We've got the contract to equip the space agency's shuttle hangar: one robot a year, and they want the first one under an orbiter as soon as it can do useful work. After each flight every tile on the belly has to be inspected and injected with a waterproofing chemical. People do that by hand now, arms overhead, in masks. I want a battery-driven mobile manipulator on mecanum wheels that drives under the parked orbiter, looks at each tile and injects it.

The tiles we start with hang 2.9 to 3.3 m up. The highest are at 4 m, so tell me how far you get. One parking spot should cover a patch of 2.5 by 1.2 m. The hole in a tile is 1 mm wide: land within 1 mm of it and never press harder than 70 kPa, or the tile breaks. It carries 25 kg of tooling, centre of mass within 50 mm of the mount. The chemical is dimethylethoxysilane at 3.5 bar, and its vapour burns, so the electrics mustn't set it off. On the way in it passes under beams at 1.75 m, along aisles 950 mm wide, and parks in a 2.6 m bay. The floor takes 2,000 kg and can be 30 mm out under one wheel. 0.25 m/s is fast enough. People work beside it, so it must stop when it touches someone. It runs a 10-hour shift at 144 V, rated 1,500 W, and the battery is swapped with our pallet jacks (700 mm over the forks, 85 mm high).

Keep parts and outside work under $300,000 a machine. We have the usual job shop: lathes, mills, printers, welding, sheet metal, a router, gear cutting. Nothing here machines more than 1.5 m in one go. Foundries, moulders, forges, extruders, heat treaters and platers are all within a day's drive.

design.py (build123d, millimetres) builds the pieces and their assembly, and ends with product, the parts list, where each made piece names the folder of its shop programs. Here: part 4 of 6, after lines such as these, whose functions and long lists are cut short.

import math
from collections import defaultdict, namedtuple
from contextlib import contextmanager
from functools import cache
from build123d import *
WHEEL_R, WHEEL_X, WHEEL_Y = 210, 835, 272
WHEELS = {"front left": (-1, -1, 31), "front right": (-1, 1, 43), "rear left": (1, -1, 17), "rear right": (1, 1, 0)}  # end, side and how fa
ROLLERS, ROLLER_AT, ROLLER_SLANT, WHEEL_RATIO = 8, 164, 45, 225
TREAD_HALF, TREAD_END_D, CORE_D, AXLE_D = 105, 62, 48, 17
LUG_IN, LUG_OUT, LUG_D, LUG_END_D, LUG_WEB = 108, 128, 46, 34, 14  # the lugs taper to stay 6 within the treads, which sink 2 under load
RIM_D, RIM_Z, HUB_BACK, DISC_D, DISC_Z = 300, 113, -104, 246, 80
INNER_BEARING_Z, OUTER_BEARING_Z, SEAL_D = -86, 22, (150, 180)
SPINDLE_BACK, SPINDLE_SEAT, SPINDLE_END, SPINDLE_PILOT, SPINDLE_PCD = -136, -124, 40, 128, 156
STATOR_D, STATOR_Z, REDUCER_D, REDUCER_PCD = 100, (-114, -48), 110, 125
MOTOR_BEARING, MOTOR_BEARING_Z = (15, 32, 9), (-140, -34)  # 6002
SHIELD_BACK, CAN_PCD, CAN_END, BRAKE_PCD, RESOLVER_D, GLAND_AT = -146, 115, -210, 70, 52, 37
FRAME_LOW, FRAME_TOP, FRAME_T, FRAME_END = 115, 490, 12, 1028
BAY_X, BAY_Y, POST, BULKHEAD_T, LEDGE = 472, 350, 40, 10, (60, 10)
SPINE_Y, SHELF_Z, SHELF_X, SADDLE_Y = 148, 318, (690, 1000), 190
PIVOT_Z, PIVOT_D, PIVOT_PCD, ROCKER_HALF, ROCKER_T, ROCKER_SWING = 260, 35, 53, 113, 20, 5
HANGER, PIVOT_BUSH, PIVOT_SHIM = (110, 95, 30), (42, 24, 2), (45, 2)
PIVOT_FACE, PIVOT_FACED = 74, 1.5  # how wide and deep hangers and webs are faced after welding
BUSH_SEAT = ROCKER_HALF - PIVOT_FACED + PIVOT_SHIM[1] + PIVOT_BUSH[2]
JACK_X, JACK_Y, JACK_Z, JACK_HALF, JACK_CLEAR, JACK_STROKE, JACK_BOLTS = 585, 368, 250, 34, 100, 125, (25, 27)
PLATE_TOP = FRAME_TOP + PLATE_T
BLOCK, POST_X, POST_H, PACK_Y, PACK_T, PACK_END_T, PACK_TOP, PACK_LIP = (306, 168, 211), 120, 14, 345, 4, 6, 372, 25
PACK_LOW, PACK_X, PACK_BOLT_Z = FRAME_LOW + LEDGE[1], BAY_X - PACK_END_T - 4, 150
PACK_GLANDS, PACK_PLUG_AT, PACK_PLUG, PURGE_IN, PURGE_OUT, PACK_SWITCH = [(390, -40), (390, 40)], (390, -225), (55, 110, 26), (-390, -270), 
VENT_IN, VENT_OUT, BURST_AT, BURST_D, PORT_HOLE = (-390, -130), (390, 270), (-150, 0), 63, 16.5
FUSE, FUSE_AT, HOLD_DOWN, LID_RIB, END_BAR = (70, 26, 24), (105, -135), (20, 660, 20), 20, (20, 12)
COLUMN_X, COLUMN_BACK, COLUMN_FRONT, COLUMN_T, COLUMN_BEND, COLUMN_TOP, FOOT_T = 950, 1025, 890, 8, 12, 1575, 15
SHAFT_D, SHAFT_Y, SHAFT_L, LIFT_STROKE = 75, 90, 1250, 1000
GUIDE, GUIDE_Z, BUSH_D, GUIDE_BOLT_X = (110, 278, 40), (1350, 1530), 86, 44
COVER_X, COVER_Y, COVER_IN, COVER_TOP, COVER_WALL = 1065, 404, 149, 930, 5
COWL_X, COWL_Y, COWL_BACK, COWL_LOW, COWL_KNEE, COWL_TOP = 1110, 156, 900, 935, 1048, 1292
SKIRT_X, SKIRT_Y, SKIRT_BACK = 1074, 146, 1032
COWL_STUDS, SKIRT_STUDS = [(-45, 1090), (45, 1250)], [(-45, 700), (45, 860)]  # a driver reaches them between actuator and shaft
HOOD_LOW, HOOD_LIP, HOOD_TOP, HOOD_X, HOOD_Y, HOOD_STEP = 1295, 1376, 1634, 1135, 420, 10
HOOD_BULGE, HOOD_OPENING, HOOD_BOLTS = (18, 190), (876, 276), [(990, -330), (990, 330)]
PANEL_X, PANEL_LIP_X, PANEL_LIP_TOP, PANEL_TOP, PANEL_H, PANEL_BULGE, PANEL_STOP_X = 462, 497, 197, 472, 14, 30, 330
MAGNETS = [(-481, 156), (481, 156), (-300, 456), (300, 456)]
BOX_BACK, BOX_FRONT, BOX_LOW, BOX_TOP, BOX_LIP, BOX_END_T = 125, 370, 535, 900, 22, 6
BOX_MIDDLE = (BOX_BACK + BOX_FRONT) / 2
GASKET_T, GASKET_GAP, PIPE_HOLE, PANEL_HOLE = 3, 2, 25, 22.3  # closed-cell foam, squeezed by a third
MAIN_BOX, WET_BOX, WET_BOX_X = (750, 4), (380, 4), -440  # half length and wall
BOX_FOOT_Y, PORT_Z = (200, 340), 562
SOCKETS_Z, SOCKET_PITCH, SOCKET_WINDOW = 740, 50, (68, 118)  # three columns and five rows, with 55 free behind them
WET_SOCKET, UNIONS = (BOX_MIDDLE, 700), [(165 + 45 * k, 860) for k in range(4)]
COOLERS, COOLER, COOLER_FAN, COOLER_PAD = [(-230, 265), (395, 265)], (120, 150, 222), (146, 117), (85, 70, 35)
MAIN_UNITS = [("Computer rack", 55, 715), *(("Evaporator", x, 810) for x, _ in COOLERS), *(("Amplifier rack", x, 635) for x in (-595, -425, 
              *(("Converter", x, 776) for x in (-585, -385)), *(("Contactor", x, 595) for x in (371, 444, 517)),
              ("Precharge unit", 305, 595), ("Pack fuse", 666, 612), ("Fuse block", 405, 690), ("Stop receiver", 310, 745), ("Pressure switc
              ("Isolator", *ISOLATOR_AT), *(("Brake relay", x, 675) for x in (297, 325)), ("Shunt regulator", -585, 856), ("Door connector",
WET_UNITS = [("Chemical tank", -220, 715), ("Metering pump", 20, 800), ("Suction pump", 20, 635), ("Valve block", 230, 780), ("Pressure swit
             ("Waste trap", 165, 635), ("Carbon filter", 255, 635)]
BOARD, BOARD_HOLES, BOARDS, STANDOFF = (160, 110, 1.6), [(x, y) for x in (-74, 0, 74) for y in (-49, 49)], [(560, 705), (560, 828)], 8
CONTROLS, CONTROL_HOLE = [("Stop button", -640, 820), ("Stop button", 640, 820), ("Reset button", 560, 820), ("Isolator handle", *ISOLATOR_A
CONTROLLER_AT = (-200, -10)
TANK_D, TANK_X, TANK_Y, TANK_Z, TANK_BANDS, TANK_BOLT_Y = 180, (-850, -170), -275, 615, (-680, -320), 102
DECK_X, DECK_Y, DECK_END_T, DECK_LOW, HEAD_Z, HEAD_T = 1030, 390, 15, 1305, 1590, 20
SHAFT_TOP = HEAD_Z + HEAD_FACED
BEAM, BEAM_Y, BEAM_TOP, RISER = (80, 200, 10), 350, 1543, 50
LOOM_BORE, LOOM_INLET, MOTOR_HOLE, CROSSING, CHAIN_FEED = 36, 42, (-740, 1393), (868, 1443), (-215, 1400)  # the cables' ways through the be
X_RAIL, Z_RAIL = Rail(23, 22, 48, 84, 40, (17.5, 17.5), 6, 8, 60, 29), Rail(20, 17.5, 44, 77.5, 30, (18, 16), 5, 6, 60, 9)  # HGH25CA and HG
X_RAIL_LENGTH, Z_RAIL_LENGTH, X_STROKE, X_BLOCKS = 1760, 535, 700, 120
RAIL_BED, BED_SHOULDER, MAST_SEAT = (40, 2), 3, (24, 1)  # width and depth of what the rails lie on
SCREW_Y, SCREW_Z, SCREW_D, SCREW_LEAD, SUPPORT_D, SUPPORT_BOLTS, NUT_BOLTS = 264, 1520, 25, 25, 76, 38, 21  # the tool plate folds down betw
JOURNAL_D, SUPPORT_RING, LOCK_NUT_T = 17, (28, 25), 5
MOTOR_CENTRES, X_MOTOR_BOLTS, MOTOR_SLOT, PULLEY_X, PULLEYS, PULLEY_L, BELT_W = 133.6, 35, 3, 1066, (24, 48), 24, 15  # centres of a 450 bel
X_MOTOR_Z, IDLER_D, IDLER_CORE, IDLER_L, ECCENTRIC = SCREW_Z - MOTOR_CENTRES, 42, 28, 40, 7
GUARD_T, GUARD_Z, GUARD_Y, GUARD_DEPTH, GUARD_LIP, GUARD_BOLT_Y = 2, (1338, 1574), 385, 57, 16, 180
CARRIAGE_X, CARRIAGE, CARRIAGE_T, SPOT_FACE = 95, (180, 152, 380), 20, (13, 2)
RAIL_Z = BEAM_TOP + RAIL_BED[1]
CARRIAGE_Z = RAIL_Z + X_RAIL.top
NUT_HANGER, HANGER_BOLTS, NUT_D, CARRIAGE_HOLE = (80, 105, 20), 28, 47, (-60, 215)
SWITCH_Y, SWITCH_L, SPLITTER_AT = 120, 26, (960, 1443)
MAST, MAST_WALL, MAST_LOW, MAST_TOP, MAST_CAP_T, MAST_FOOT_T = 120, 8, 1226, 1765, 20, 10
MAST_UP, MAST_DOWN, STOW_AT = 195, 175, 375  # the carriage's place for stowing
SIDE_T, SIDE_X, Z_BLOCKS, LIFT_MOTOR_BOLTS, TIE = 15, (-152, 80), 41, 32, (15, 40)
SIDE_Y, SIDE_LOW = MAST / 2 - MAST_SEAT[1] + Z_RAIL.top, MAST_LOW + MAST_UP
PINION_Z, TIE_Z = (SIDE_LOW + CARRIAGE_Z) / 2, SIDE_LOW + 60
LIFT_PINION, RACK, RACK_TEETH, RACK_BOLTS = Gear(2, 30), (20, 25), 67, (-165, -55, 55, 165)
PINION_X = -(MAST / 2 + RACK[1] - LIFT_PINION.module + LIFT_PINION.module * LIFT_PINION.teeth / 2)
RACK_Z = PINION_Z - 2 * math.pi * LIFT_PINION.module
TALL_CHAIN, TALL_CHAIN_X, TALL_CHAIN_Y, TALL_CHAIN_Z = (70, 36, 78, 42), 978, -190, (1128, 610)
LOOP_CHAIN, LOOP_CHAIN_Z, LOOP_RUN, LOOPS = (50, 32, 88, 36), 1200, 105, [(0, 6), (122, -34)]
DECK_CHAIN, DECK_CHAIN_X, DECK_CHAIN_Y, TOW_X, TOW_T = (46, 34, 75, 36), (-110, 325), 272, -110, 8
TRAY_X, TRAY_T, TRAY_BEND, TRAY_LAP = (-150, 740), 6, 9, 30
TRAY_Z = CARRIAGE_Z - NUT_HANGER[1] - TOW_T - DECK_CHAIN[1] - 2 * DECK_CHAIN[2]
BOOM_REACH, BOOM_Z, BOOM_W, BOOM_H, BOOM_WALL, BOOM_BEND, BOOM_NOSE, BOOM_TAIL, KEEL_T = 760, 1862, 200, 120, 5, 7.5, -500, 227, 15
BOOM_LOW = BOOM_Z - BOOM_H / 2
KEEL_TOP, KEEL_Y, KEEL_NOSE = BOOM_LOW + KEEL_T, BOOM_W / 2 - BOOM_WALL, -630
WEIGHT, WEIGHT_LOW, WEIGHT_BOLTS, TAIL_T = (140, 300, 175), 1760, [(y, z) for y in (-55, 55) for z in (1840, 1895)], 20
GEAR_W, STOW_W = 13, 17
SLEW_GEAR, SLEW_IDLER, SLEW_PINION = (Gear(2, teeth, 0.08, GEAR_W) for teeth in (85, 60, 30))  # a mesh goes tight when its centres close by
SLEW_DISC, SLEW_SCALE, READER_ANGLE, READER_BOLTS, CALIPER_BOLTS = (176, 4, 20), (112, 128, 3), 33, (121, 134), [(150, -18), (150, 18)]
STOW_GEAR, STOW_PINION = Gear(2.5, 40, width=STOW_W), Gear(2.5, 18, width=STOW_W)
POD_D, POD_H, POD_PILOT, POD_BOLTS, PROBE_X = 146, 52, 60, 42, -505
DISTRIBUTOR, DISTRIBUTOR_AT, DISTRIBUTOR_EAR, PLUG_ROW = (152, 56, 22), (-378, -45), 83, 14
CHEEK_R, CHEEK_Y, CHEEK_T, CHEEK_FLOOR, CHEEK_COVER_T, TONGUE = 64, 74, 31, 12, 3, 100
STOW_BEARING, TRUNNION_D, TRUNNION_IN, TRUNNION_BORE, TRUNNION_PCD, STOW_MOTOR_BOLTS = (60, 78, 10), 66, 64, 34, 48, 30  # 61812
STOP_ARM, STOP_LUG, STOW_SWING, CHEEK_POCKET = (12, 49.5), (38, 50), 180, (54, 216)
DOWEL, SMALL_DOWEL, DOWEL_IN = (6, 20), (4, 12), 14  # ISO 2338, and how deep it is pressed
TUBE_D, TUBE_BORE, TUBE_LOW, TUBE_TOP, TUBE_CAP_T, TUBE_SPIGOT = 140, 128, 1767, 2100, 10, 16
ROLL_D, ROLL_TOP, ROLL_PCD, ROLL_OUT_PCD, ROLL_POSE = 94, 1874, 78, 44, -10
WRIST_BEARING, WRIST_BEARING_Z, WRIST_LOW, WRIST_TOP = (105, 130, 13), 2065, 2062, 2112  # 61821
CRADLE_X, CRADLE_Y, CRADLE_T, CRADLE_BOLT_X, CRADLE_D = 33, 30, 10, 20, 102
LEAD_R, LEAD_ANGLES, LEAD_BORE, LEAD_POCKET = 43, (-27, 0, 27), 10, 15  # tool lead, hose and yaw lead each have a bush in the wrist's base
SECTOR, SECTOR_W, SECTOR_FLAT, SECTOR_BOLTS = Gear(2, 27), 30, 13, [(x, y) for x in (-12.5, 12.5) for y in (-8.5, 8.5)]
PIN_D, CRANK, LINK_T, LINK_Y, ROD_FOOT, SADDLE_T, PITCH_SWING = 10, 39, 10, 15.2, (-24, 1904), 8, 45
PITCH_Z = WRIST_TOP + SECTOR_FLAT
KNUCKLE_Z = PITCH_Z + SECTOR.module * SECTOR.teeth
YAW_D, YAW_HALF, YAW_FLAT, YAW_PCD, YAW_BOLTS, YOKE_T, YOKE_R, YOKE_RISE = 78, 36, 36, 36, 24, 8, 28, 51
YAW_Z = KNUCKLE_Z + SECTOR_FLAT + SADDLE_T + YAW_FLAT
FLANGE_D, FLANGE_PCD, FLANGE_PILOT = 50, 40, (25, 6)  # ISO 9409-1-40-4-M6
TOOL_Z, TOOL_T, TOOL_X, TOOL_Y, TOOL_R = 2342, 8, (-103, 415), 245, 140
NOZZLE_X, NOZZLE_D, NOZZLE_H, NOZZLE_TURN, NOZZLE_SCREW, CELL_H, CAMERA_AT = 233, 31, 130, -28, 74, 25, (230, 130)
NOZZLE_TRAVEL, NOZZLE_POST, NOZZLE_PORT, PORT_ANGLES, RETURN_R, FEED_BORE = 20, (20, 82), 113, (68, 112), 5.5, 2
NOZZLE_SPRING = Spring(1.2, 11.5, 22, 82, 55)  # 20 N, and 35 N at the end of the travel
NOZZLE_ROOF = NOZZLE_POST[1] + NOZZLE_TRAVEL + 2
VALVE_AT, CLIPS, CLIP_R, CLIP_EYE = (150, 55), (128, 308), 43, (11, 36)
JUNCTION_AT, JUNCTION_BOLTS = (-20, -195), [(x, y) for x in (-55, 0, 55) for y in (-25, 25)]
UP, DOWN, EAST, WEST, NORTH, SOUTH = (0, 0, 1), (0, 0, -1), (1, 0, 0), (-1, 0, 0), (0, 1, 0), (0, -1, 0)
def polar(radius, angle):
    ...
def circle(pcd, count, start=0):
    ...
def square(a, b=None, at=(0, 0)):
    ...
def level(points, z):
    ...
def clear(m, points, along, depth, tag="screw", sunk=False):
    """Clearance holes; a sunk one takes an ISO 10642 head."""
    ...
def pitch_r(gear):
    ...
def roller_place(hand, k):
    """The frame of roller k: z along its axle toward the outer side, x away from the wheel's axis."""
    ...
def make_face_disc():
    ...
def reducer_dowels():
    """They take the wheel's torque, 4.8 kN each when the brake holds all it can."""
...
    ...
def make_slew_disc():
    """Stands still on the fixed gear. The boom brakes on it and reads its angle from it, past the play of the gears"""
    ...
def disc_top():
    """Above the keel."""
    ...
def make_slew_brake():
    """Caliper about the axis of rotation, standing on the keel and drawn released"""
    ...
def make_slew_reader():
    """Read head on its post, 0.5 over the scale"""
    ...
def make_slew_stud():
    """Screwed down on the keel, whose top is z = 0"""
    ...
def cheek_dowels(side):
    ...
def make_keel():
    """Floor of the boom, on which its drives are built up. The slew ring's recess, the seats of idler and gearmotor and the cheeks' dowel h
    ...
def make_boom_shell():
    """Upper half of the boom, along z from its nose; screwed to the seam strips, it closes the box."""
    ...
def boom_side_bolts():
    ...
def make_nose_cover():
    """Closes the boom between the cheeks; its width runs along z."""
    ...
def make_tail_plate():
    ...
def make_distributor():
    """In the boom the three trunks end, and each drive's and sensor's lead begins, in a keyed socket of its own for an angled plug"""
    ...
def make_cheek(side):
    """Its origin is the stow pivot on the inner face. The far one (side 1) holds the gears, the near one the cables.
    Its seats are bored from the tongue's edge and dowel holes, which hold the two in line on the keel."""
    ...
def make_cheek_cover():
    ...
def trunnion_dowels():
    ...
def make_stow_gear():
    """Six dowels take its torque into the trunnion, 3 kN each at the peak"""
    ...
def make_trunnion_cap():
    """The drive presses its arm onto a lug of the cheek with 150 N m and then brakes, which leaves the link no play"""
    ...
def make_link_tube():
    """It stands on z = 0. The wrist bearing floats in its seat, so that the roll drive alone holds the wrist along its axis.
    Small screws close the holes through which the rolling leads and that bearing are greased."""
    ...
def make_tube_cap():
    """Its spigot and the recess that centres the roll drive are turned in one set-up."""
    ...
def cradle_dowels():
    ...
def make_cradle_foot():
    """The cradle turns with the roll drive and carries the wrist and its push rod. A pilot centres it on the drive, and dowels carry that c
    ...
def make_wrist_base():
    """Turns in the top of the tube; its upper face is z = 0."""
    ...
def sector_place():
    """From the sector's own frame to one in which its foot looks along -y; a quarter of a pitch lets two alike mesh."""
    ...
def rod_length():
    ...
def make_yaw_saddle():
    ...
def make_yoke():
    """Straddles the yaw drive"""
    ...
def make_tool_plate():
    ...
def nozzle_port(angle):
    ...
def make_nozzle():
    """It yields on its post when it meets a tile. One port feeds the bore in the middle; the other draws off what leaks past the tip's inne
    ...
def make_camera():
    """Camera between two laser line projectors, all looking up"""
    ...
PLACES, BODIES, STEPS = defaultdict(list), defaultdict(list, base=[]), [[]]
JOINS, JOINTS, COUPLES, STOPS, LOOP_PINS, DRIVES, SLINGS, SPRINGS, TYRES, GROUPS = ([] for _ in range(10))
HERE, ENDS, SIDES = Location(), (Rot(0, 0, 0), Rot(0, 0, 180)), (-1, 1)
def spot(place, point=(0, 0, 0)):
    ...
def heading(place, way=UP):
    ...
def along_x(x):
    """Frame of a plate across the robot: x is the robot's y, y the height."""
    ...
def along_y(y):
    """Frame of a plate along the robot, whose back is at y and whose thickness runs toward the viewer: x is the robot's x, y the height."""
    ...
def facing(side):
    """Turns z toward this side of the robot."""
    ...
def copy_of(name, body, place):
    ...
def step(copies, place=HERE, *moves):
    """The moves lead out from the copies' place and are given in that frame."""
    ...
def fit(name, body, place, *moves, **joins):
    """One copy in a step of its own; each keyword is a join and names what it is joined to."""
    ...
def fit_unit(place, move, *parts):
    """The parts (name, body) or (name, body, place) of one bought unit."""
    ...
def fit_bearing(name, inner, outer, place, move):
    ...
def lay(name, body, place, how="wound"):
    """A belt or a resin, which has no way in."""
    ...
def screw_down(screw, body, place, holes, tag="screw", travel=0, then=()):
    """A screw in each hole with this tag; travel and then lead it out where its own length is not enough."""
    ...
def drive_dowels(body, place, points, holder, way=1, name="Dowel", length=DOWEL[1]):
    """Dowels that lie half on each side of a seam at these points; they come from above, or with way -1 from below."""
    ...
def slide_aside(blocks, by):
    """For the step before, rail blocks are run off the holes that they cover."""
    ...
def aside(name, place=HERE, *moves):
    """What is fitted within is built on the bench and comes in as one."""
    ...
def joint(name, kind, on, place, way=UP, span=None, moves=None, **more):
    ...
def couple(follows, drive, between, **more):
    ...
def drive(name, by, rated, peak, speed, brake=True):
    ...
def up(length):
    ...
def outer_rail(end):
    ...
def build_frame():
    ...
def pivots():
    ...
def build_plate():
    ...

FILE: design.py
def build_column(end):
    """Returns its actuator and that one's rod."""
    at = end * Pos(COLUMN_X, 0, SHELF_Z + FRAME_T)
    actuator = fit_unit(at, up(250), ("Lift actuator", "base"), ("Lift rod", "deck"))
    screw_down("M8x25 cap", "base", end * Pos(0, 0, SHELF_Z), make_shelf())
    channel = end * Pos(0, 0, PLATE_TOP + FOOT_T)
    with aside("column", HERE, up(1150)):
        foot = fit("Column foot", "base", end * Pos(0, 0, PLATE_TOP))
        fit("Column", "base", channel, up(50), weld=foot)
        if end is ENDS[0]:
            fit("Chain post", "base", along_y(TALL_CHAIN_Y + TALL_CHAIN[1] / 2 + 10), (0, 50, 0), weld=foot)
        for z in GUIDE_Z:
            with aside("guide", end, (-130, 0, 0)):
                plate = fit("Guide plate", "base", end * Pos(COLUMN_X, 0, z))
                for s in SIDES:
                    fit("Guide bush", "base", end * Pos(COLUMN_X, s * SHAFT_Y, z + GUIDE[2]), up(55), press=plate)
            step([copy_of("Guide shim", "base", end * Pos(COLUMN_X, 0, z + GUIDE[2] / 2) * facing(s) * Pos(0, 0, GUIDE[1] / 2)) for s in SIDES], end, (-130, 0, 0))
        screw_down("M10x25 cap", "base", channel, make_column(), "guide")
        for name, back, studs in (("Skirt", SKIRT_BACK, SKIRT_STUDS), ("Cowl", COWL_BACK, COWL_STUDS)):
            with aside(name.lower(), end, (220, 0, 0)):
                cover = fit(name, "base", end * along_x(back))
                for y, z in studs:
                    fit(f"{name} stud", "base", end * along_x(COLUMN_BACK) * Pos(y, z), up(-200), glue=cover)
        screw_down("M6x25 cap", "base", channel, make_column(), "cover")
    for hole in make_column_foot().holes:
        screw_down("M10x45 cap", "base", end * Pos(0, 0, PLATE_TOP), [hole])
    return actuator


def build_rocker(hangers):
    for at, hanger in zip(pivots(), hangers):
        fit("Pivot bush", "base", at * Pos(0, 0, -BUSH_SEAT), up(40), press=hanger)
    with aside("rocker", HERE, up(-220)):
        cheek = lambda s: ENDS[1] * along_y(s * (SPINE_Y - FRAME_T / 2) + FRAME_T / 2)
        first = fit("Rocker cheek", "rocker", cheek(1))
        webs = [fit("Rocker web", "rocker", at * Pos(0, 0, -ROCKER_HALF), (0, 220, 0), weld=first) for at in pivots()]
        second = fit("Rocker cheek", "rocker", cheek(-1), up(40), weld=webs)
    for at in pivots():
        fit("Pivot shim", "rocker", at * Pos(0, 0, PIVOT_BUSH[2] - BUSH_SEAT), (0, -200, 0))  # picked to leave 0.1 of end play at each side
        at *= Pos(0, 0, ROCKER_T - PIVOT_FACED - ROCKER_HALF)
        fit("Pivot pin", "rocker", at, up(55), (0, -200, 0))
        screw_down("M8x20 cap", "rocker", at, make_pivot_pin())
    joint("rocker", "hinge", "base", pivots()[0], span=(-ROCKER_SWING, ROCKER_SWING))
    STOPS.extend({"joint": "rocker", "at": s * ROCKER_SWING, "between": [cheek, f"Rocker spine-{k}"]} for s, cheek, k in ((-1, first, 2), (1, second, 1)))


def wheel_place(end, side):
    return Pos(end * WHEEL_X, side * WHEEL_Y, WHEEL_R) * facing(side)


def build_roller(name, wheel, at):
    with aside("roller", at, (110, 0, 0)):
        core = fit("Roller core", name, at)
        tread = fit("Tread", name, at, up(2 * TREAD_HALF + 5), overmould=core)
        for turn in (0, 180):
            fit("Roller bearing", name, at * Rot(turn, 0, 0) * Pos(0, 0, LUG_IN - 9.2), up(30), press=core)
    fit("Roller axle", wheel, at, up(-2 * LUG_OUT - 15))
    fit("Axle nut", wheel, at * Pos(0, 0, LUG_OUT), up(16))
    joint(name, "hinge", wheel, at)
    return tread


def build_wheel(name, end, side, phase):
    at, hand, carrier, rotor = wheel_place(end, side), end * side, "base" if end > 0 else "rocker", f"{name} rotor"
    turned_at = at * Rot(0, 0, -side * phase)
    joint(name, "hinge", carrier, at, (0, 0, side))
    joint(rotor, "hinge", carrier, at, (0, 0, side))
    with aside("wheel", at, up(150)):
        spindle = fit("Spindle", carrier, at)
        front = fit_bearing("Motor bearing", rotor, carrier, at * Pos(0, 0, MOTOR_BEARING_Z[1]), up(-120))
        stator, magnets = fit_unit(at, up(-110), ("Wheel stator", carrier), ("Wheel rotor", rotor, at * Pos(0, 0, STATOR_Z[0] + 8)))
        shaft = fit("Motor shaft", rotor, at, up(-160), glue=magnets)
        JOINS.append([stator, spindle, "glue"])
        with aside("shield", at, up(-80)):
            shield = fit("End shield", carrier, at)
            rear = fit_bearing("Motor bearing", rotor, carrier, at * Pos(0, 0, MOTOR_BEARING_Z[0]), up(15))
        fit_unit(at, up(-60), ("Brake", carrier), ("Brake disc", rotor))
        screw_down("M4x35 cap", carrier, at, make_brake_body())
        fit("Resolver rotor", rotor, at, up(-25), glue=shaft)
        with aside("can", at, up(-70)):
            can = fit("Motor can", carrier, at)
            fit("Resolver stator", carrier, at * Pos(0, 0, -198), up(60), glue=can)
            fit("Gland", carrier, at * Pos(0, GLAND_AT, CAN_END) * Rot(180, 0, 0), up(12))
        screw_down("M5x25 cap", carrier, at, make_motor_can())
        with aside("hub", at, up(160)):
            hub = fit("Right hub" if hand > 0 else "Left hub", name, turned_at)
            inner = fit_bearing("Wheel bearing", carrier, name, at * Pos(0, 0, INNER_BEARING_Z), up(-45))
            fit("Lip seal", name, at * Pos(0, 0, HUB_BACK + 2), up(-20), press=hub)
            outer = fit_bearing("Wheel bearing", carrier, name, at * Pos(0, 0, OUTER_BEARING_Z), up(100))
            TYRES.append([name, *(build_roller(f"{name} roller {k + 1}", name, turned_at * roller_place(hand, k)) for k in range(ROLLERS))])
        _, first, last = fit_unit(at, up(135), ("Reducer", carrier), ("Reducer input", rotor), ("Reducer output", name, turned_at))
        drive_dowels(carrier, at, level(reducer_dowels(), SPINDLE_END), spindle)
        screw_down("M6x25 cap", carrier, at, make_reducer_case())
        with aside("face", at, up(60)):
            fit("Face disc", name, turned_at)
            fit_unit(turned_at, up(-55), ("Locking hub", name), ("Locking dial", name))
            screw_down("M6x20 sunk", name, turned_at, make_face_disc(), "lock")
        screw_down("M6x20 sunk", name, turned_at, make_face_disc(), "rim")
    screw_down("M10x25 cap", carrier, at, clear(10, level(circle(SPINDLE_PCD, 6), SPINDLE_BACK), UP, FRAME_T), travel=130)
    JOINS.extend([*pair, "press"] for pair in ((front[0], shaft), (rear[0], shaft), (inner[1], hub), (outer[1], hub)))
    couple(rotor, name, [first, last], ratio=WHEEL_RATIO, unit=True)
    drive(name, [stator, magnets], 215, 570, 82)


def build_jack(name, end, side):
    at = Pos(end * JACK_X, side * JACK_Y) * ENDS[side > 0]
    jack = fit_unit(at, (0, -180, 0), ("Jack", "base"), ("Jack screw", name))
    screw_down("M6x20 cap", "base", at, clear(6, [(x, JACK_HALF + BULKHEAD_T, JACK_Z + z) for x, z in square(*JACK_BOLTS)], SOUTH, BULKHEAD_T), travel=165)
    joint(name, "slide", "base", at * Pos(0, 0, JACK_Z), DOWN, (0, JACK_STROKE))
    STOPS.extend({"joint": name, "at": s, "between": jack} for s in (0, JACK_STROKE))
    drive(name, jack, 5000, 8000, 10)  # what holds it is its self-locking screw, not a brake


def block_places():
    return [(i * BLOCK[0], j * BLOCK[1] / 2) for i in (-1, 1, 0) for j in (-3, -1, 1, 3)]


def build_pack(ledges):
    floor, lid = PACK_LOW + PACK_T, Pos(0, 0, PACK_TOP + GASKET_GAP)
    top = lid * Pos(0, 0, PACK_T)
    with aside("pack", HERE, (0, -850, 0)):
        tray = fit("Pack tray", "base", along_x(-PACK_X))
        for end in ENDS:
            wall = fit("Pack end", "base", end * along_x(PACK_X), up(30), weld=tray)
            fit("End bar", "base", end * Pos(PACK_X - END_BAR[0] / 2, 0, PACK_TOP), up(30), weld=wall)
            fit("End packing", "base", end * ENDS[1] * along_x(-PACK_X), up(40), glue=wall)
            fit("Side packing", "base", end * along_y(PACK_Y - PACK_T), up(20), glue=tray)
        # The blocks stand in the tray, and foam presses them from the sides and the lid
        blocks = [fit("Battery", "base", Pos(x, y, floor), *[(-x / 10, 0, 0)] * (x != 0), up(260), rests=tray) for x, y in block_places()]
        fit("String fuse", "base", Pos(*FUSE_AT, floor + BLOCK[2]), up(30), glue=blocks[9])
        fit("Pack gasket", "base", Pos(0, 0, PACK_TOP), up(20))
        with aside("lid", HERE, up(70)):
            sheet = fit("Pack lid", "base", lid)
            for i in (-1, 0, 1):
                rib = fit("Lid rib", "base", lid * Pos(i * BLOCK[0], 0, 0), up(-20), weld=sheet)
                fit("Hold-down", "base", lid * Pos(i * BLOCK[0], 0, -LID_RIB - HOLD_DOWN[2]), up(-20), glue=rib)
            for x, y in PACK_GLANDS:
                fit("Gland", "base", top * Pos(x, y), up(12))
                fit("Gland nut", "base", lid * Pos(x, y, -5), up(-12))
            for name, at, nut in (("Purge inlet", PURGE_IN, "Gland nut"), ("Relief valve", PURGE_OUT, "Gland nut"), ("Vent inlet", VENT_IN, "Button nut"),
                                  ("Vent outlet", VENT_OUT, "Button nut"), ("Burst disc", BURST_AT, "Burst disc nut")):
                fit_in_panel(name, top * Pos(*at), PACK_T, nut)
            fit("Pack switch", "base", top * Pos(*PACK_SWITCH), up(8))
            fit("Pack connector", "base", top * Pos(*PACK_PLUG_AT), up(10))
            screw_down("M4x30 cap", "base", top * Pos(*PACK_PLUG_AT), make_pack_plug())
        screw_down("M4x10 cap", "base", lid, make_pack_lid())
    JOINS.extend([tray, ledge, "rests"] for ledge in ledges)  # a pallet jack carries it in just over them and sets it down; four screws lock it
    for end in ENDS:
        for s in SIDES:
            screw_down("M8x50 cap", "base", end * Pos(BAY_X + POST / 2, s * (BAY_Y + POST / 2), FRAME_LOW), [hole._replace(tag="screw") for hole in make_upright().holes])


def on_wall(at, x, y, z):
    """A frame that looks out of an enclosure."""
    return at * Location(Plane((x, y, z), x_dir=WEST, z_dir=NORTH))


def fit_in_panel(name, at, t, nut="Button nut"):
    fit(name, "base", at, up(50))
    fit(nut, "base", at * Pos(0, 0, -t) * Rot(180, 0, 0), up(45))


def build_box(name, box, at, units):
    (half, t), main = box, box == MAIN_BOX
    shell_at = at * Location(Plane((half, 0, 0), x_dir=UP, z_dir=WEST))
    step([copy_of("Box foot", "base", on_wall(at, x, 0, PLATE_TOP)) for x in (30 - half, half - 30)], HERE, up(40))
    with aside("box", at, (0, 300, 0)):
        shell = fit(f"{name} shell", "base", shell_at)
        for s in SIDES:
            wall = fit("Box end" if main else "Wet box end", "base", at * along_x(s * (half + BOX_END_T / 2) - BOX_END_T / 2), up(s * 30), weld=shell)
            fit("Door bar", "base", on_wall(at, s * (half - END_BAR[0] / 2), BOX_FRONT, (BOX_LOW + BOX_TOP) / 2), up(30), weld=wall)
            outside = lambda y, z: at * along_x(s * (half + BOX_END_T)) * Pos(y, z) * Rot(0, 90 - 90 * s, 0)
            inlet = (s < 0) == main
            fit_in_panel("Purge inlet" if inlet else "Relief valve", outside(BOX_MIDDLE, PORT_Z), BOX_END_T, "Gland nut")
            if main:
                fit("Socket plate" if s > 0 else "Front socket plate", "base", outside(BOX_MIDDLE, SOCKETS_Z), up(25))
                screw_down("M4x10 cap", "base", outside(BOX_MIDDLE, SOCKETS_Z), make_socket_plate())
            else:
                fit_in_panel("Wet box socket", outside(*WET_SOCKET), BOX_END_T)
                for k, union in enumerate(UNIONS):  # two couplings under the centre lid fill and vent the tank; one at the other end drains the trap
                    fit("Fill coupling" if (k < 2 if inlet else k == 3) else "Bulkhead union", "base", outside(*union), up(22))
        if main:
            for x, y in COOLERS:
                fit("Cooler pad", "base", Pos(x, y, BOX_TOP), up(30), weld=shell)
                fit("Pipe seal", "base", Pos(x, y, BOX_TOP - t) * Rot(180, 0, 0), up(14), press=shell)
            for x, z in BOARDS:
                for u, v in BOARD_HOLES:
                    fit("Standoff", "base", on_wall(at, x + u, BOX_BACK, z + v), up(-12), press=shell)
    screw_down("M8x40 cap", "base", shell_at, make_box_shell(box), "foot")
    if main:
        fit("Aerial", "base", Location(Plane(socket_at("aerial", 24), x_dir=UP, z_dir=WEST)), up(10), (150, 0, 0))
    for unit, x, z in units:  # their screws want a driver 300 long
        fit(unit, "base", on_wall(at, x, BOX_BACK + t, z), up(250))
        screw_down("M4x6 cap", "base", on_wall(at, x, BOX_BACK + t, z), make_unit(unit))
    for x, z in BOARDS * main:
        fit("Safety board", "base", on_wall(at, x, BOX_BACK + STANDOFF, z), up(250))
        screw_down("M3x8 cap", "base", on_wall(at, x, BOX_BACK + STANDOFF, z), make_safety_board())
    door = on_wall(at, 0, BOX_FRONT + GASKET_GAP, 0)
    fit(f"{name} gasket", "base", on_wall(at, 0, BOX_FRONT, 0), up(60))
    with aside("door", door, up(90)):
        fit(f"{name} door", "base", door)
        if main:
            for control, x, z in CONTROLS:
                fit_in_panel(control, door * Pos(-x, z, t), t)
    screw_down("M4x10 cap", "base", door, make_door(box))


def build_tank():
    bands = [Pos(x, TANK_Y, TANK_Z) for x in TANK_BANDS]
    with aside("tank", HERE, (0, -260, 0)):
        tank = fit("Nitrogen tank", "base", along_x(TANK_X[0]) * Pos(TANK_Y, TANK_Z))
        for at, s in zip(bands, SIDES):
            fit("Tank band", "base", at, (s * 280, 0, 0), clamp=tank)
    for at in bands:
        screw_down("M8x20 cap", "base", at, make_tank_band())
    fit("Purge controller", "base", Pos(*CONTROLLER_AT, PLATE_TOP), up(30))
    screw_down("M4x10 cap", "base", Pos(*CONTROLLER_AT, PLATE_TOP), make_unit("Purge controller"))


def build_lower_covers():
    plate = Pos(0, 0, PLATE_TOP)
    for x, y in COOLERS:
        fit("Cooler", "base", Pos(x, y, BOX_TOP + COOLER_PAD[2]), up(185))
        screw_down("M6x16 cap", "base", Pos(x, y, BOX_TOP + COOLER_PAD[2]), make_cooler())
    for name, piece, s in (("Near cover", make_near_cover(), -1), ("Far cover", make_far_cover(), 1)):
        fit(name, "base", plate, (0, s * 280, 0))
        screw_down("M6x16 button", "base", plate, piece)
    fit("Centre lid", "base", Pos(0, 0, COVER_TOP), up(260))
    screw_down("M6x16 button", "base", Pos(0, 0, COVER_TOP), make_centre_lid())


def build_panel(end, uprights, rail):
    at = end * along_y(-BAY_Y - POST)
    screw_down("M5x10 button", "base", outer_rail(end), [hole._replace(tag="screw") for hole in make_bay_rail().holes])
    with aside("panel", at, up(60)):
        panel = fit("Battery panel", "base", at)
        for (x, z), steel in zip(MAGNETS, (*uprights, rail, rail)):
            fit("Lip magnet" if z < PANEL_LIP_TOP else "Top magnet", "base", at * Pos(x, z), up(-20), glue=panel, magnet=steel)


def build_mast(at):
    """The second lift with its side plates, which then hang under the carriage; at is the carriage's axis on the floor."""
    tube = at * Pos(0, 0, MAST_LOW)
    mast = fit("Mast", "mast", tube)
    fit("Mast cap", "mast", at * Pos(0, 0, MAST_TOP - MAST_CAP_T), up(30), weld=mast)
    foot = fit("Mast foot", "mast", tube * Pos(0, 0, -MAST_FOOT_T), up(-30), weld=mast)
    rack = fit("Rack", "mast", at * Pos(-MAST / 2, 0, RACK_Z) * Rot(0, -90, 0), up(30))
    screw_down("M6x16 cap", "mast", tube, make_mast(), travel=MAST + 15)
    stop, = screw_down("M10x16 cap", "mast", tube, [h._replace(tag="screw") for h in make_mast().holes if h.tap == 10])
    for s in SIDES:
        on_face = lambda z: at * Pos(0, 0, z) * facing(s) * Pos(0, 0, MAST / 2 - MAST_SEAT[1]) * Rot(0, 0, 90)
        rail = on_face(MAST_LOW + Z_RAIL_LENGTH / 2 + 2)
        _, *blocks = fit_unit(rail, up(50), ("Mast rail", "mast"), *(("Mast block", "carriage", on_face(PINION_Z + k * Z_BLOCKS)) for k in SIDES))
        holes = make_rail(Z_RAIL, Z_RAIL_LENGTH).holes
        screw_down("M5x16 cap", "mast", rail, holes[:3] + holes[6:])
        screw_down("M5x16 cap", "mast", rail, holes[3:6])
        slide_aside(blocks, up(160))
    axle, plates = at * Pos(PINION_X, 0, PINION_Z) * facing(1), []
    for s in (1, -1):
        plate = at * Pos(0, 0, PINION_Z) * facing(s) * Pos(0, 0, SIDE_Y)
        with aside("side", plate, up(210 if s > 0 else 40)):
            plates.append(fit("Far side plate" if s > 0 else "Near side plate", "carriage", plate))
            inner, _ = fit_bearing("Pinion bearing", "lift pinion", "carriage", plate * Pos(PINION_X, 0, 0), up(-20))
            if s > 0:
                pinion = fit("Lift pinion", "lift pinion", axle, up(-80))
                fit("Long key", "lift pinion", axle * Pos(6, 0, SIDE_Y + 26), (15, 0, 0))
                motor = fit_unit(plate * Pos(PINION_X, 0, SIDE_T), up(65), ("Lift gearmotor", "carriage"), ("Lift quill", "lift pinion"))
                screw_down("M6x25 cap", "carriage", plate, make_side_plate(s), "motor")
        JOINS.append([inner, pinion, "press"])
        screw_down("M5x20 cap", "carriage", plate, make_side_plate(s), "block")
    tie = fit("Tie bar", "carriage", at * Pos(SIDE_X[1] - 9, 0, TIE_Z) * facing(-1), (40, 0, 0))
    for s in SIDES:
        screw_down("M6x25 cap", "carriage", at * Pos(0, 0, PINION_Z) * facing(s) * Pos(0, 0, SIDE_Y), make_side_plate(s), "tie")
    guard = at * along_y(SIDE_Y + SIDE_T - 1)
    fit("Pinion guard", "carriage", guard, (-75, 0, 0))
    screw_down("M4x10 cap", "carriage", guard, make_pinion_guard())
    joint("mast", "slide", "carriage", at * Pos(0, 0, PINION_Z), span=(-MAST_DOWN, MAST_UP))
    joint("lift pinion", "hinge", "carriage", axle)
    STOPS.extend([{"joint": "mast", "at": -MAST_DOWN, "between": [stop, tie]}, {"joint": "mast", "at": MAST_UP, "between": [foot, plates[0]]}])
    couple("lift pinion", "mast", [pinion, rack], ratio=-math.degrees(1 / pitch_r(LIFT_PINION)))
    drive("mast", motor, 2400, 4000, 150)


def chain_place(x, y, z):
    """For a chain that hangs in a plane across the robot, its first run on the far side."""
    return Location(Plane((x, y, z), x_dir=SOUTH, z_dir=WEST))


def deck_chain_place():
    return Location(Plane((DECK_CHAIN_X[1], DECK_CHAIN_Y, TRAY_Z + DECK_CHAIN[1] / 2 + DECK_CHAIN[2]), x_dir=UP, z_dir=SOUTH))


def on_beam(side, x, z):
    """A frame that looks out of a beam's inner face."""
    return Pos(x, side * (BEAM_Y - BEAM[0] / 2), z) * facing(-side)


def hang_chain(name, make, at, fixed, moving, then):
    """then leads the countersunk screws out from between the chain's runs."""
    STEPS[-1].append({"put": [copy_of(name, fixed, at), copy_of(f"{name} moving half", moving, at)], "in_place": "threaded"})
    for body in (fixed, moving):
        half = make(body == moving)
        sunk = half.holes[0].sink > 0
        screw_down("M6x12 sunk" if sunk else "M6x12 cap", body, at, half, then=[then] * sunk)

def build_pulley(name, body, at):
    pulley = fit(name, body, at, up(30))
    fit("Pulley washer", body, at * Pos(0, 0, PULLEY_L), up(10))
    fit("M5x12 cap screw", body, at * Pos(0, 0, PULLEY_L + 2), up(14))
    return pulley


def build_deck():
    at, plate = Pos(CARRIAGE_X, 0, 0), Pos(CARRIAGE_X, 0, CARRIAGE_Z)
    beam_at = lambda s: along_x(-DECK_X) * Pos(s * BEAM_Y, BEAM_TOP - BEAM[1] / 2)
    near = fit("Near beam", "deck", beam_at(-1))
    ends = [fit(name, "deck", end * along_x(DECK_X), up(40), weld=near) for name, end in zip(("Deck end", "Motor end"), ENDS)]
    far = fit("Far beam", "deck", beam_at(1), (120, 0, 0), weld=ends)
    fit("Chain tray", "deck", along_x(TRAY_X[0]), (-40, 0, 0), weld=far)
    for end, wall, beams in zip(ENDS, ends, ((near, far), (far, near))):
        risers = [fit("Riser", "deck", end * Pos(COLUMN_X, s * BEAM_Y, BEAM_TOP), up(60), weld=beam) for s, beam in zip(SIDES, beams)]
        fit("Head plate", "deck", end * Pos(0, 0, HEAD_Z), up(40), weld=risers + [wall])
    buffers = [[fit("Buffer", "deck", end * along_x(COLUMN_FRONT) * Pos(s * SCREW_Y, HEAD_Z + HEAD_T / 2) * Rot(180, 0, 0), up(15)) for s in SIDES] for end in ENDS]
    for end in ENDS:
        fit("Limit switch", "deck", end * along_x(COLUMN_FRONT) * Pos(SWITCH_Y, HEAD_Z + HEAD_T / 2) * Rot(180, 0, 0), up(15))
    for s, beam in zip(SIDES, (near, far)):
        JOINS.append([lay("Rail bed", "deck", Pos(0, s * BEAM_Y, BEAM_TOP), "poured"), beam, "glue"])
        rail, holes = Pos(0, s * BEAM_Y, RAIL_Z), make_rail(X_RAIL, X_RAIL_LENGTH).holes
        _, *blocks = fit_unit(rail, up(80), ("Deck rail", "deck"), *(("Deck block", "carriage", at * rail * Pos(k * X_BLOCKS, 0, 0)) for k in SIDES))
        covered = [hole for hole in holes if abs(hole.at[0] - CARRIAGE_X) < X_BLOCKS + X_RAIL.block_length]
        screw_down("M6x25 cap", "deck", rail, [hole for hole in holes if hole not in covered])
        screw_down("M6x25 cap", "deck", rail, covered)
        slide_aside(blocks, (-4 * X_BLOCKS, 0, 0))
    fit("Sensor splitter", "deck", on_beam(-1, *SPLITTER_AT), up(30))
    screw_down("M4x10 cap", "deck", on_beam(-1, *SPLITTER_AT), make_unit("Sensor splitter"))
    for s, beam in zip(SIDES, (near, far)):
        for x, z, bore in beam_holes(s):
            fit("Beam grommet" if bore == LOOM_BORE else "Grommet 30", "deck", on_beam(s, x, z), up(16), press=beam)
    hangers = [at * along_x(0) * Pos(s * SCREW_Y, SCREW_Z) for s in SIDES]
    with aside("carriage", HERE, up(450)):
        carriage = fit("Carriage plate", "carriage", plate)
        for x, y in (CARRIAGE_HOLE, *loop_holes()):
            fit("Grommet 36", "carriage", plate * Pos(x, y, CARRIAGE_T), up(25), press=carriage)
        step([copy_of("Nut hanger", "carriage", hanger) for hanger in hangers], HERE, up(-30))
        screw_down("M8x35 cap", "carriage", plate, make_carriage_plate(), "hanger")
        tow = plate * Pos(0, SCREW_Y, -NUT_HANGER[1] - TOW_T)
        fit("Tow arm", "carriage", tow, up(-20))
        screw_down("M6x16 sunk", "carriage", tow, make_tow_arm())
        with aside("mast", HERE, up(-220)):
            build_mast(at)
        screw_down("M8x35 cap", "carriage", plate, make_carriage_plate(), "side")
    screw_down("M6x25 cap", "carriage", plate, make_carriage_plate(), "block")
    hang_chain("Deck chain", make_deck_chain, deck_chain_place(), "deck", "carriage", (0, 160, 0))
    axes, pulleys = [along_x(0) * Pos(s * SCREW_Y, SCREW_Z) for s in SIDES], []
    for name, axis, hanger in zip(("near screw", "far screw"), axes, hangers):
        screw, nut = fit_unit(axis, up(2200), ("Ball screw", name), ("Ball nut", "carriage", hanger))
        screw_down("M6x30 cap", "carriage", hanger, make_ball_nut())
        for turn, housing, ring in ((HERE, "Floating support", "Floating ring"), (Rot(180, 0, 0), "Screw support", "Support ring")):
            support = axis * turn * Pos(0, 0, DECK_X + DECK_END_T)
            seat = support * Pos(0, 0, 2 - DECK_END_T)
            fit_unit(support, up(70), (housing, "deck"), (ring, name, seat))
            screw_down("M6x25 cap", "deck", support, make_screw_support())
            fit("Lock nut", name, seat * Pos(0, 0, SUPPORT_RING[1]), up(40))
            if turn is HERE or name == "near screw":
                pulleys.append(build_pulley("Large pulley", name, axis * turn * Pos(0, 0, PULLEY_X)))
        joint(name, "hinge", "deck", axis)
        if name == "near screw":
            # The far screw's nut pushes the carriage just as this one's does
            couple(name, "carriage", [screw, nut], ratio=-360 / SCREW_LEAD, unit=True)
    for x, y in LOOPS:
        loop, bracket = at * chain_place(x, y - LOOP_CHAIN[2], LOOP_CHAIN_Z), at * along_x(x - LOOP_CHAIN[0] / 2) * Pos(y, 0)
        with aside("loop", HERE, up(-420)):
            fit("Chain bracket", "mast", bracket)
            fit_unit(loop, (20, 0, 0), ("Loop chain", "carriage"), ("Loop chain moving half", "mast"))
            screw_down("M6x12 sunk", "mast", loop, make_loop_chain(True))
        screw_down("M6x16 cap", "mast", bracket, make_chain_bracket())
        screw_down("M6x12 cap", "carriage", loop, make_loop_chain(False))
    motor_at = ENDS[1] * along_x(DECK_X) * Pos(SCREW_Y, X_MOTOR_Z)
    motor = fit_unit(motor_at, up(-70), ("Carriage motor", "deck"), ("Carriage motor shaft", "carriage motor"))
    screw_down("M6x25 cap", "deck", ENDS[1] * along_x(DECK_X), clear(6, level(motor_bolts(), DECK_END_T), DOWN, DECK_END_T))
    small = build_pulley("Small pulley", "carriage motor", motor_at * Pos(0, 0, PULLEY_X - DECK_X))
    joint("carriage motor", "hinge", "deck", motor_at, DOWN)
    joint("carriage", "slide", "deck", plate, EAST, (-X_STROKE - CARRIAGE_X, X_STROKE - CARRIAGE_X))
    STOPS.extend({"joint": "carriage", "at": s * X_STROKE - CARRIAGE_X, "between": [carriage, pair[0]]} for s, pair in zip((1, -1), buffers))
    couple("far screw", "near screw", [pulleys[2], pulleys[0]], belt=lay("Link belt", "deck", axes[0] * Pos(0, 0, PULLEY_X + 2)))
    couple("carriage motor", "near screw", [small, pulleys[1]], belt=lay("Motor belt", "deck", motor_at * Pos(0, 0, PULLEY_X - DECK_X + 2) * Rot(0, 0, 90)))
    idler = along_x(DECK_X + DECK_END_T) * Pos(0, tensioner_z())
    fit_unit(idler, (0, -70, 0), ("Tensioner", "deck"), ("Tensioner roller", "tensioner", along_x(PULLEY_X + 1) * Pos(0, tensioner_z())))
    screw_down("M8x50 cap", "deck", idler, make_tensioner())
    joint("tensioner", "hinge", "deck", idler)  # the belt's back turns it
    for end in ENDS:
        guard = end * Location(Plane((DECK_X + DECK_END_T, GUARD_Y, 0), x_dir=UP, z_dir=SOUTH))
        fit("Belt guard", "deck", guard, (0, -65, 0))
        screw_down("M4x10 cap", "deck", guard, make_belt_guard())
    drive("carriage", motor, 1200, 3000, 300)


def build_lift(actuator):
    for end in ENDS:
        step([copy_of("Guide shaft", "deck", end * Pos(COLUMN_X, s * SHAFT_Y, SHAFT_TOP)) for s in SIDES], HERE, up(SHAFT_L))
    with aside("deck", HERE, up(520)):
        build_deck()
    for end in ENDS:
        screw_down("M16x45 cap", "deck", end * Pos(0, 0, HEAD_Z), make_head_plate())
    hang_chain("Tall chain", make_tall_chain, chain_place(TALL_CHAIN_X, TALL_CHAIN_Y - TALL_CHAIN[2], TALL_CHAIN_Z[1]), "base", "deck", (0, 60, 0))
    step([copy_of("Hood spacer", "deck", Pos(x, y, HEAD_Z + HEAD_T)) for x, y in both_ends(HOOD_BOLTS)], HERE, up(30))
    with aside("hood", HERE, up(480)):
        hood = fit("Hood", "deck", Pos(0, 0, HOOD_LIP))
        for end in ENDS:
            fit("Hood lip", "deck", end * Pos(0, 0, HOOD_LOW), up(-100), glue=hood)
    screw_down("M6x40 button", "deck", Pos(0, 0, HOOD_LIP), make_hood())
    joint("deck", "slide", "base", Pos(0, 0, HEAD_Z), span=(0, LIFT_STROKE))
    STOPS.extend({"joint": "deck", "at": s, "between": actuator} for s in (0, LIFT_STROKE))
    drive("deck", actuator, 10000, 16000, 40)


def build_idler(name, bush, body, at, turn=0):
    with aside("idler", at, up(25)):
        gear = fit(name, body, at * Rot(0, 0, turn))
        fit(bush, body, at, up(20), press=gear)
    joint(body, "hinge", "boom", at)
    return gear


def build_pinion(name, body, at):
    joint(body, "hinge", "boom", at)
    return fit(name, body, at, up(25))


def cap_off(body, at):
    fit("Large washer", body, at, up(10))
    fit("M8x16 cap screw", body, at * Pos(0, 0, 2), up(18))


def pin_through(name, body, at, half):
    pin = fit(name, body, at, up(2 * half + 12))
    for turn in (0, 180):
        fit("E-clip", body, at * Rot(turn, 0, 0) * Pos(0, 0, half + 0.15), (-16, 0, 0), snap=pin)


def build_wrist(link):
    """What goes down into the tube; link is its axis on the floor."""
    at = link * Rot(0, 0, ROLL_POSE)
    across = lambda z, x=0: at * Pos(x, 0, z) * facing(-1)
    roll = fit_unit(link * Pos(0, 0, TUBE_LOW + TUBE_SPIGOT), None, ("Roll drive", "link"), ("Roll flange", "cradle", at * Pos(0, 0, ROLL_TOP)))
    foot, base = at * Pos(0, 0, ROLL_TOP), at * Pos(0, 0, WRIST_TOP)
    with aside("cradle", at, up(30)):
        disc = fit("Cradle foot", "cradle", foot)
        drive_dowels("cradle", foot, level(cradle_dowels(), CRADLE_T), disc, name="Small dowel", length=SMALL_DOWEL[1])
        sides = [copy_of("Cradle side", "cradle", at * along_y(s * (CRADLE_Y + CRADLE_T / 2) + CRADLE_T / 2)) for s in SIDES]
        step(sides, at, up(30))
        for side, (x, y) in zip(sides, cradle_dowels()):
            drive_dowels("cradle", at, [(x, y, WRIST_LOW)], side, name="Small dowel", length=SMALL_DOWEL[1])
        screw_down("M5x16 sunk", "cradle", foot, make_cradle_foot(), "side")
    screw_down("M6x20 sunk", "cradle", foot, make_cradle_foot(), "drive")
    push_at = at * Pos(ROD_FOOT[0], 0, ROD_FOOT[1]) * Rot(0, -math.degrees(math.asin((CRANK + ROD_FOOT[0]) / rod_length())), 0)
    push = fit_unit(push_at, (-110, 0, 0), ("Push drive", "push drive"), ("Push rod", "push rod"))
    pin_through("Foot pin", "cradle", across(ROD_FOOT[1], ROD_FOOT[0]), CRADLE_Y + CRADLE_T)
    with aside("wrist base", at, up(8), Vector(heading(at.inverse() * push_at)) * 90):
        plate = fit("Wrist base", "cradle", base)
        for angle in LEAD_ANGLES:
            fit("Grommet 10", "cradle", base * Pos(*polar(LEAD_R, angle), -LEAD_POCKET), up(55), press=plate)
        inner, _ = fit_bearing("Wrist bearing", "cradle", "link", at * Pos(0, 0, WRIST_BEARING_Z), up(-25))
        lower = fit("Sector", "cradle", across(PITCH_Z) * sector_place(), up(50))
        screw_down("M6x60 cap", "cradle", base, make_wrist_base(), "sector")
    JOINS.append([inner, plate, "press"])
    screw_down("M5x60 sunk", "cradle", base, make_wrist_base(), "cradle")
    saddle, yaw_at = at * Pos(0, 0, KNUCKLE_Z + SECTOR_FLAT), at * Pos(0, 0, YAW_Z)
    with aside("knuckle", at, up(40)):
        fit("Yaw saddle", "knuckle", saddle)
        upper = fit("Sector", "knuckle", across(KNUCKLE_Z) * ENDS[1] * sector_place(), up(60))
        screw_down("M6x16 sunk", "knuckle", saddle, make_yaw_saddle(), "sector")
        yaw = fit_unit(yaw_at, up(30), ("Yaw drive", "knuckle"), ("Yaw shaft", "tool"))
        screw_down("M5x16 sunk", "knuckle", saddle, make_yaw_saddle(), "drive")
    for s in SIDES:
        fit("Wrist link", "pitch", across(PITCH_Z) * Pos(0, 0, s * (LINK_Y + LINK_T / 2) - LINK_T / 2), up(s * 50))
    for z, x in ((PITCH_Z, 0), (KNUCKLE_Z, 0), (PITCH_Z, -CRANK)):
        pin_through("Link pin", "pitch", across(z, x), LINK_Y + LINK_T)
    with aside("yoke", at, up(90)):
        fit("Yoke", "tool", yaw_at)
        fit("Neck", "tool", yaw_at * Pos(0, 0, YOKE_RISE), up(20))
        screw_down("M6x20 sunk", "tool", yaw_at, make_yoke(), "neck")
    screw_down("M5x20 sunk", "tool", yaw_at, make_yoke(), "drive")
    joint("wrist roll", "hinge", "link", foot, span=(-180 - ROLL_POSE, 180 - ROLL_POSE), moves="cradle")
    joint("pitch", "hinge", "cradle", across(PITCH_Z), DOWN, (-PITCH_SWING, PITCH_SWING))
    joint("knuckle", "hinge", "pitch", across(KNUCKLE_Z), DOWN)
    joint("push drive", "hinge", "cradle", across(ROD_FOOT[1], ROD_FOOT[0]), DOWN)
    joint("push rod", "slide", "push drive", push_at)
    joint("yaw", "hinge", "knuckle", yaw_at, EAST, (-90, 90), "tool")
    LOOP_PINS.append({"between": ["push rod", "pitch"], "at": spot(across(PITCH_Z, -CRANK)), "axis": heading(at, NORTH)})
    couple("knuckle", "pitch", [upper, lower], ratio=1, planet=True)
    drive("wrist roll", roll, 87, 140, 90)
    drive("pitch", push, 175, 210, 20)  # at the shortest lever of the push rod, 27 mm
    drive("yaw", yaw, 52, 120, 90)


def build_link(link):
    low = link * Pos(0, 0, TUBE_LOW)
    tube = fit("Link tube", "link", low)
    for s in SIDES:
        fit("Trunnion", "link", link * Pos(0, 0, BOOM_Z) * facing(s), up(30), weld=tube)
    with aside("wrist", HERE, up(330)):
        build_wrist(link)
    fit("Tube cap", "link", low, up(-25))
    screw_down("M6x40 sunk", "link", low, make_tube_cap())
    screw_down("M5x16 sunk", "link", low, make_link_tube())
    screw_down("M3x6 sunk", "link", low, make_link_tube(), "plug")


def build_boom(at):
    """Keel, drives, cheeks and link; returns the idler of the rotation."""
    keel, link = at * Pos(0, 0, BOOM_LOW), at * Pos(-BOOM_REACH, 0, 0)
    floor = fit("Keel", "boom", keel)
    fit("Slew stud", "boom", at * Pos(IDLER_X, 0, KEEL_TOP), up(20))
    screw_down("M6x20 cap", "boom", at * Pos(IDLER_X, 0, KEEL_TOP), make_slew_stud())
    pod_at = keel * Pos(POD_X, 0, 0) * Rot(0, 0, 180 / SLEW_PINION.teeth)
    pod = fit_unit(keel * Pos(POD_X, 0, 0), up(-60), ("Slew gearmotor", "boom"), ("Slew shaft", "slew pinion", pod_at))
    screw_down("M6x25 cap", "boom", keel, make_keel(), "pod")
    fit("Proximity sensor", "boom", keel * Pos(PROBE_X, 0, 0), up(-20))
    ring, plugs = at * Pos(0, 0, SLEW_LOW), at * Pos(*DISTRIBUTOR_AT, KEEL_TOP)
    fit("Distributor", "boom", plugs, up(30))
    screw_down("M4x10 cap", "boom", plugs, make_distributor())
    fit_unit(ring, up(30), ("Slew ring outer", "boom"), ("Slew ring inner", "mast"))
    screw_down("M5x25 cap", "boom", ring, make_slew_ring(True))
    pinion = build_pinion("Slew pinion", "slew pinion", pod_at * Pos(0, 0, GEAR_Z - BOOM_LOW))
    cap_off("slew pinion", pod_at * Pos(0, 0, GEAR_Z + GEAR_W - BOOM_LOW))
    idler = build_idler("Slew idler", "Idler bush", "slew idler", at * Pos(IDLER_X, 0, GEAR_Z))
    cap_off("boom", at * Pos(IDLER_X, 0, GEAR_Z + GEAR_W + 0.9))
    couple("slew pinion", "slew idler", [pinion, idler], ratio=-SLEW_IDLER.teeth / SLEW_PINION.teeth)
    drive("boom", pod, 150, 300, 45)
    tail = at * along_x(BOOM_TAIL - TAIL_T)
    with aside("tail", at, (160, 0, 0)):
        fit("Tail plate", "boom", tail)
        fit("Counterweight", "boom", at * Pos(BOOM_TAIL, 0, WEIGHT_LOW), (30, 0, 0))
        screw_down("M12x40 cap", "boom", tail, make_tail_plate())
    screw_down("M8x30 cap", "boom", keel, make_keel(), "tail")
    cheeks = {s: link * Pos(0, 0, BOOM_Z) * facing(s) * Pos(0, 0, CHEEK_Y) for s in SIDES}
    geared, shaft_at = cheeks[1], cheeks[1] * Pos(STOW_PINION_X, 0, 0)
    with aside("cheek", geared, up(140)):
        fit("Gear cheek", "boom", geared)
        fit("Stow stud", "boom", geared * Pos(STOW_IDLER_X, 0, CHEEK_FLOOR), up(20))
        screw_down("M10x25 sunk", "boom", geared, make_cheek(1), "stud")
        motor = fit_unit(shaft_at, up(-35), ("Stow gearmotor", "boom"), ("Stow shaft", "stow pinion"))
        screw_down("M6x25 sunk", "boom", geared, make_cheek(1), "motor")
    nose = at * along_y(CHEEK_Y - 0.5)
    fit("Nose cover", "boom", nose, (0, 140, 0))
    screw_down("M4x10 button", "boom", nose, make_nose_cover())
    with aside("link", HERE, (0, -190, 0)):
        build_link(link)
    lugs = fit("Cable cheek", "boom", cheeks[-1], up(45))
    drive_dowels("boom", keel, level(cheek_dowels(-1) + cheek_dowels(1), KEEL_T), floor, -1)
    screw_down("M8x30 cap", "boom", keel, make_keel(), "cheek")
    for s, trunnion in zip(SIDES, ("Trunnion-1", "Trunnion-2")):
        inner, _ = fit_bearing("Stow bearing", "link", "boom", cheeks[s] * Pos(0, 0, CHEEK_FLOOR - STOW_BEARING[2]), up(35))
        dowels = [copy_of("Dowel", "link", cheeks[s] * Pos(x, y, CHEEK_FLOOR - DOWEL_IN)) for x, y in trunnion_dowels()]
        step(dowels, cheeks[s], up(35))
        JOINS.extend([pressed, trunnion, "press"] for pressed in (inner, *dowels))
    cap, gears = cheeks[-1] * Pos(0, 0, CHEEK_FLOOR), geared * Pos(0, 0, CHEEK_FLOOR + 1)
    arm = fit("Trunnion cap", "link", cap, up(25))
    screw_down("M6x16 sunk", "link", cap, make_trunnion_cap())
    wheel = fit("Stow gear", "link", gears, up(35))
    screw_down("M6x30 sunk", "link", gears, make_stow_gear())
    small = build_pinion("Stow pinion", "stow pinion", gears * Pos(STOW_PINION_X, 0, 0))
    between = build_idler("Stow idler", "Stow bush", "stow idler", gears * Pos(STOW_IDLER_X, 0, 0), 180 / STOW_GEAR.teeth)
    for s in SIDES:
        fit("Cheek cover", "boom", cheeks[s] * Pos(0, 0, CHEEK_T), up(20))
        screw_down("M4x12 button", "boom", cheeks[s] * Pos(0, 0, CHEEK_T), make_cheek_cover())
    joint("link", "hinge", "boom", cheeks[-1] * Pos(0, 0, -CHEEK_Y), span=(0, STOW_SWING))
    STOPS.extend({"joint": "link", "at": angle, "between": [arm, lugs]} for angle in (0, STOW_SWING))
    couple("stow idler", "link", [between, wheel], ratio=1)
    couple("stow pinion", "stow idler", [small, between], ratio=-STOW_GEAR.teeth / STOW_PINION.teeth)
    drive("link", motor, 235, 400, 20)
    return idler


def tool_place():
    return Pos(CARRIAGE_X - BOOM_REACH, 0, 0) * Rot(0, 0, ROLL_POSE)


def nozzle_place():
    return tool_place() * Pos(NOZZLE_X, 0, TOOL_Z + TOOL_T + CELL_H) * Rot(0, 0, NOZZLE_TURN)


def clip_place(angle):
    return tool_place() * Rot(0, 0, angle) * Pos(CLIP_R, 0, TOOL_Z + TOOL_T)


def build_nozzle(at):
    seat = at * Pos(0, 0, NOZZLE_ROOF - NOZZLE_SPRING.fitted)
    post = fit("Nozzle post", "tool", at, up(20))
    SPRINGS.append({"copy": fit("Nozzle spring", "tool", seat, up(40)), "from": ["tool", spot(seat)], "to": ["nozzle", spot(at, up(NOZZLE_ROOF))]})
    with aside("nozzle", at, up(90)):
        nozzle = fit("Nozzle", "nozzle", at)
        fit("Nozzle tip", "nozzle", at * Pos(0, 0, NOZZLE_H), up(20), glue=nozzle)
        for angle in PORT_ANGLES:
            fit("Hose fitting", "nozzle", at * nozzle_port(angle), up(8))
    stop, = screw_down("M4x8 button", "nozzle", at, make_nozzle())
    joint("nozzle", "slide", "tool", at * Pos(0, 0, NOZZLE_SCREW), DOWN, (0, NOZZLE_TRAVEL))
    STOPS.extend({"joint": "nozzle", "at": s, "between": [stop, post]} for s in (0, NOZZLE_TRAVEL))


def build_arm():
    at = Pos(CARRIAGE_X, 0, 0)
    fit("Turret", "mast", at * Pos(0, 0, MAST_TOP), up(30))
    screw_down("M8x70 cap", "mast", at * Pos(0, 0, MAST_TOP), make_turret())
    with aside("boom", HERE, up(120)):
        idler = build_boom(at)
    gear = fit("Slew gear", "mast", at * Pos(0, 0, GEAR_Z), up(30))
    keel = at * Pos(0, 0, KEEL_TOP)
    disc = fit("Slew disc", "mast", at * Pos(0, 0, GEAR_Z + GEAR_W), up(30))
    screw_down("M5x70 cap", "mast", at * Pos(0, 0, GEAR_Z + GEAR_W), make_slew_disc())
    fit("Slew scale", "mast", keel * Pos(0, 0, disc_top()), up(20), glue=disc)
    fit("Slew brake", "boom", keel, (30, 0, 0), up(110))
    screw_down("M8x25 cap", "boom", keel, make_slew_brake())
    fit("Slew reader", "boom", keel * Rot(0, 0, READER_ANGLE), up(90))
    screw_down("M4x10 cap", "boom", keel * Rot(0, 0, READER_ANGLE), make_slew_reader())
    for s in SIDES:
        with aside("boom side", HERE, (0, s * 40, 0)):
            side = fit("Boom side", "boom", at * along_y(s * (KEEL_Y + BOOM_WALL / 2) + BOOM_WALL / 2))
            fit("Seam strip", "boom", at * along_y(s * (KEEL_Y - BOOM_WALL / 2) + BOOM_WALL / 2), up(s * 20), weld=side)
        screw_down("M5x16 button", "boom", at, clear(5, [(x, s * BOOM_W / 2, z) for x, z in boom_side_bolts()], (0, -s, 0), BOOM_WALL))
    fit("Boom shell", "boom", at * along_x(BOOM_NOSE), (0, 80, 0))
    screw_down("M5x16 button", "boom", at * along_x(BOOM_NOSE), make_boom_shell())
    screw_down("M5x10 button", "boom", at * along_x(BOOM_NOSE), make_boom_shell(), "seam")
    joint("boom", "hinge", "mast", at * Pos(0, 0, KEEL_TOP), span=(-180, 180))
    couple("slew idler", "boom", [idler, gear], ratio=SLEW_GEAR.teeth / SLEW_IDLER.teeth, planet=True)
    wrist, plate = tool_place() * Pos(0, 0, WRIST_TOP), tool_place() * Pos(0, 0, TOOL_Z)
    with aside("boot", wrist, up(260)):
        boot = fit("Boot", "cradle", wrist, glue="Neck-1")
        fit("Boot band", "cradle", wrist, up(-15), clamp=boot)
    SLINGS.append([boot, "cradle", "tool"])
    fit("Dowel", "tool", plate * Pos(FLANGE_PCD / 2, 0, -DOWEL_IN), up(20), press="Neck-1")
    with aside("tool", HERE, up(40)):
        sheet = fit("Tool plate", "tool", plate)
        fit("Centring ring", "tool", plate, up(20), press=sheet)
        top = plate * Pos(0, 0, TOOL_T)
        fit("Load cell", "tool", top * Pos(NOZZLE_X, 0, 0), up(20))
        screw_down("M8x20 cap", "tool", plate, make_tool_plate(), "cell")
        build_nozzle(nozzle_place())
        fit("Dosing valve", "tool", top * Pos(*VALVE_AT, 0), up(20))
        screw_down("M4x6 cap", "tool", top * Pos(*VALVE_AT, 0), make_unit("Dosing valve"))
        step([copy_of(name, "tool", clip_place(angle)) for name, angle in zip(("Hose clip", "Cable clip"), CLIPS)], HERE, up(20))
        screw_down("M5x16 button", "tool", plate, make_tool_plate(), "clip")
        fit("Camera", "tool", top * Pos(*CAMERA_AT, 0), up(20))
        screw_down("M5x12 cap", "tool", top * Pos(*CAMERA_AT, 0), make_camera())
        fit("Junction plate", "tool", top * Pos(*JUNCTION_AT, 0), up(20))
        screw_down("M5x16 button", "tool", plate, make_tool_plate(), "junction")
    screw_down("M6x20 cap", "tool", plate, make_tool_plate(), "neck")


def build_robot():
    hangers, ledges = build_frame()
    build_plate()
    actuators = [build_column(end) for end in ENDS]
    build_rocker(hangers)
    build_pack(ledges)
    for name, (end, side, phase) in WHEELS.items():
        build_jack(f"{name} jack", end, side)
        build_wheel(f"{name} wheel", end, side, phase)
    build_box("Main box", MAIN_BOX, HERE, MAIN_UNITS)
    build_box("Wet box", WET_BOX, ENDS[1] * Pos(WET_BOX_X, 0, 0), WET_UNITS)
    build_tank()
    build_lower_covers()
    build_lift(actuators[0])
    build_arm()
    build_panel(ENDS[0], ("Upright-4", "Upright-1"), "Bay rail-3")
    build_panel(ENDS[1], ("Upright-2", "Upright-3"), "Bay rail-4")
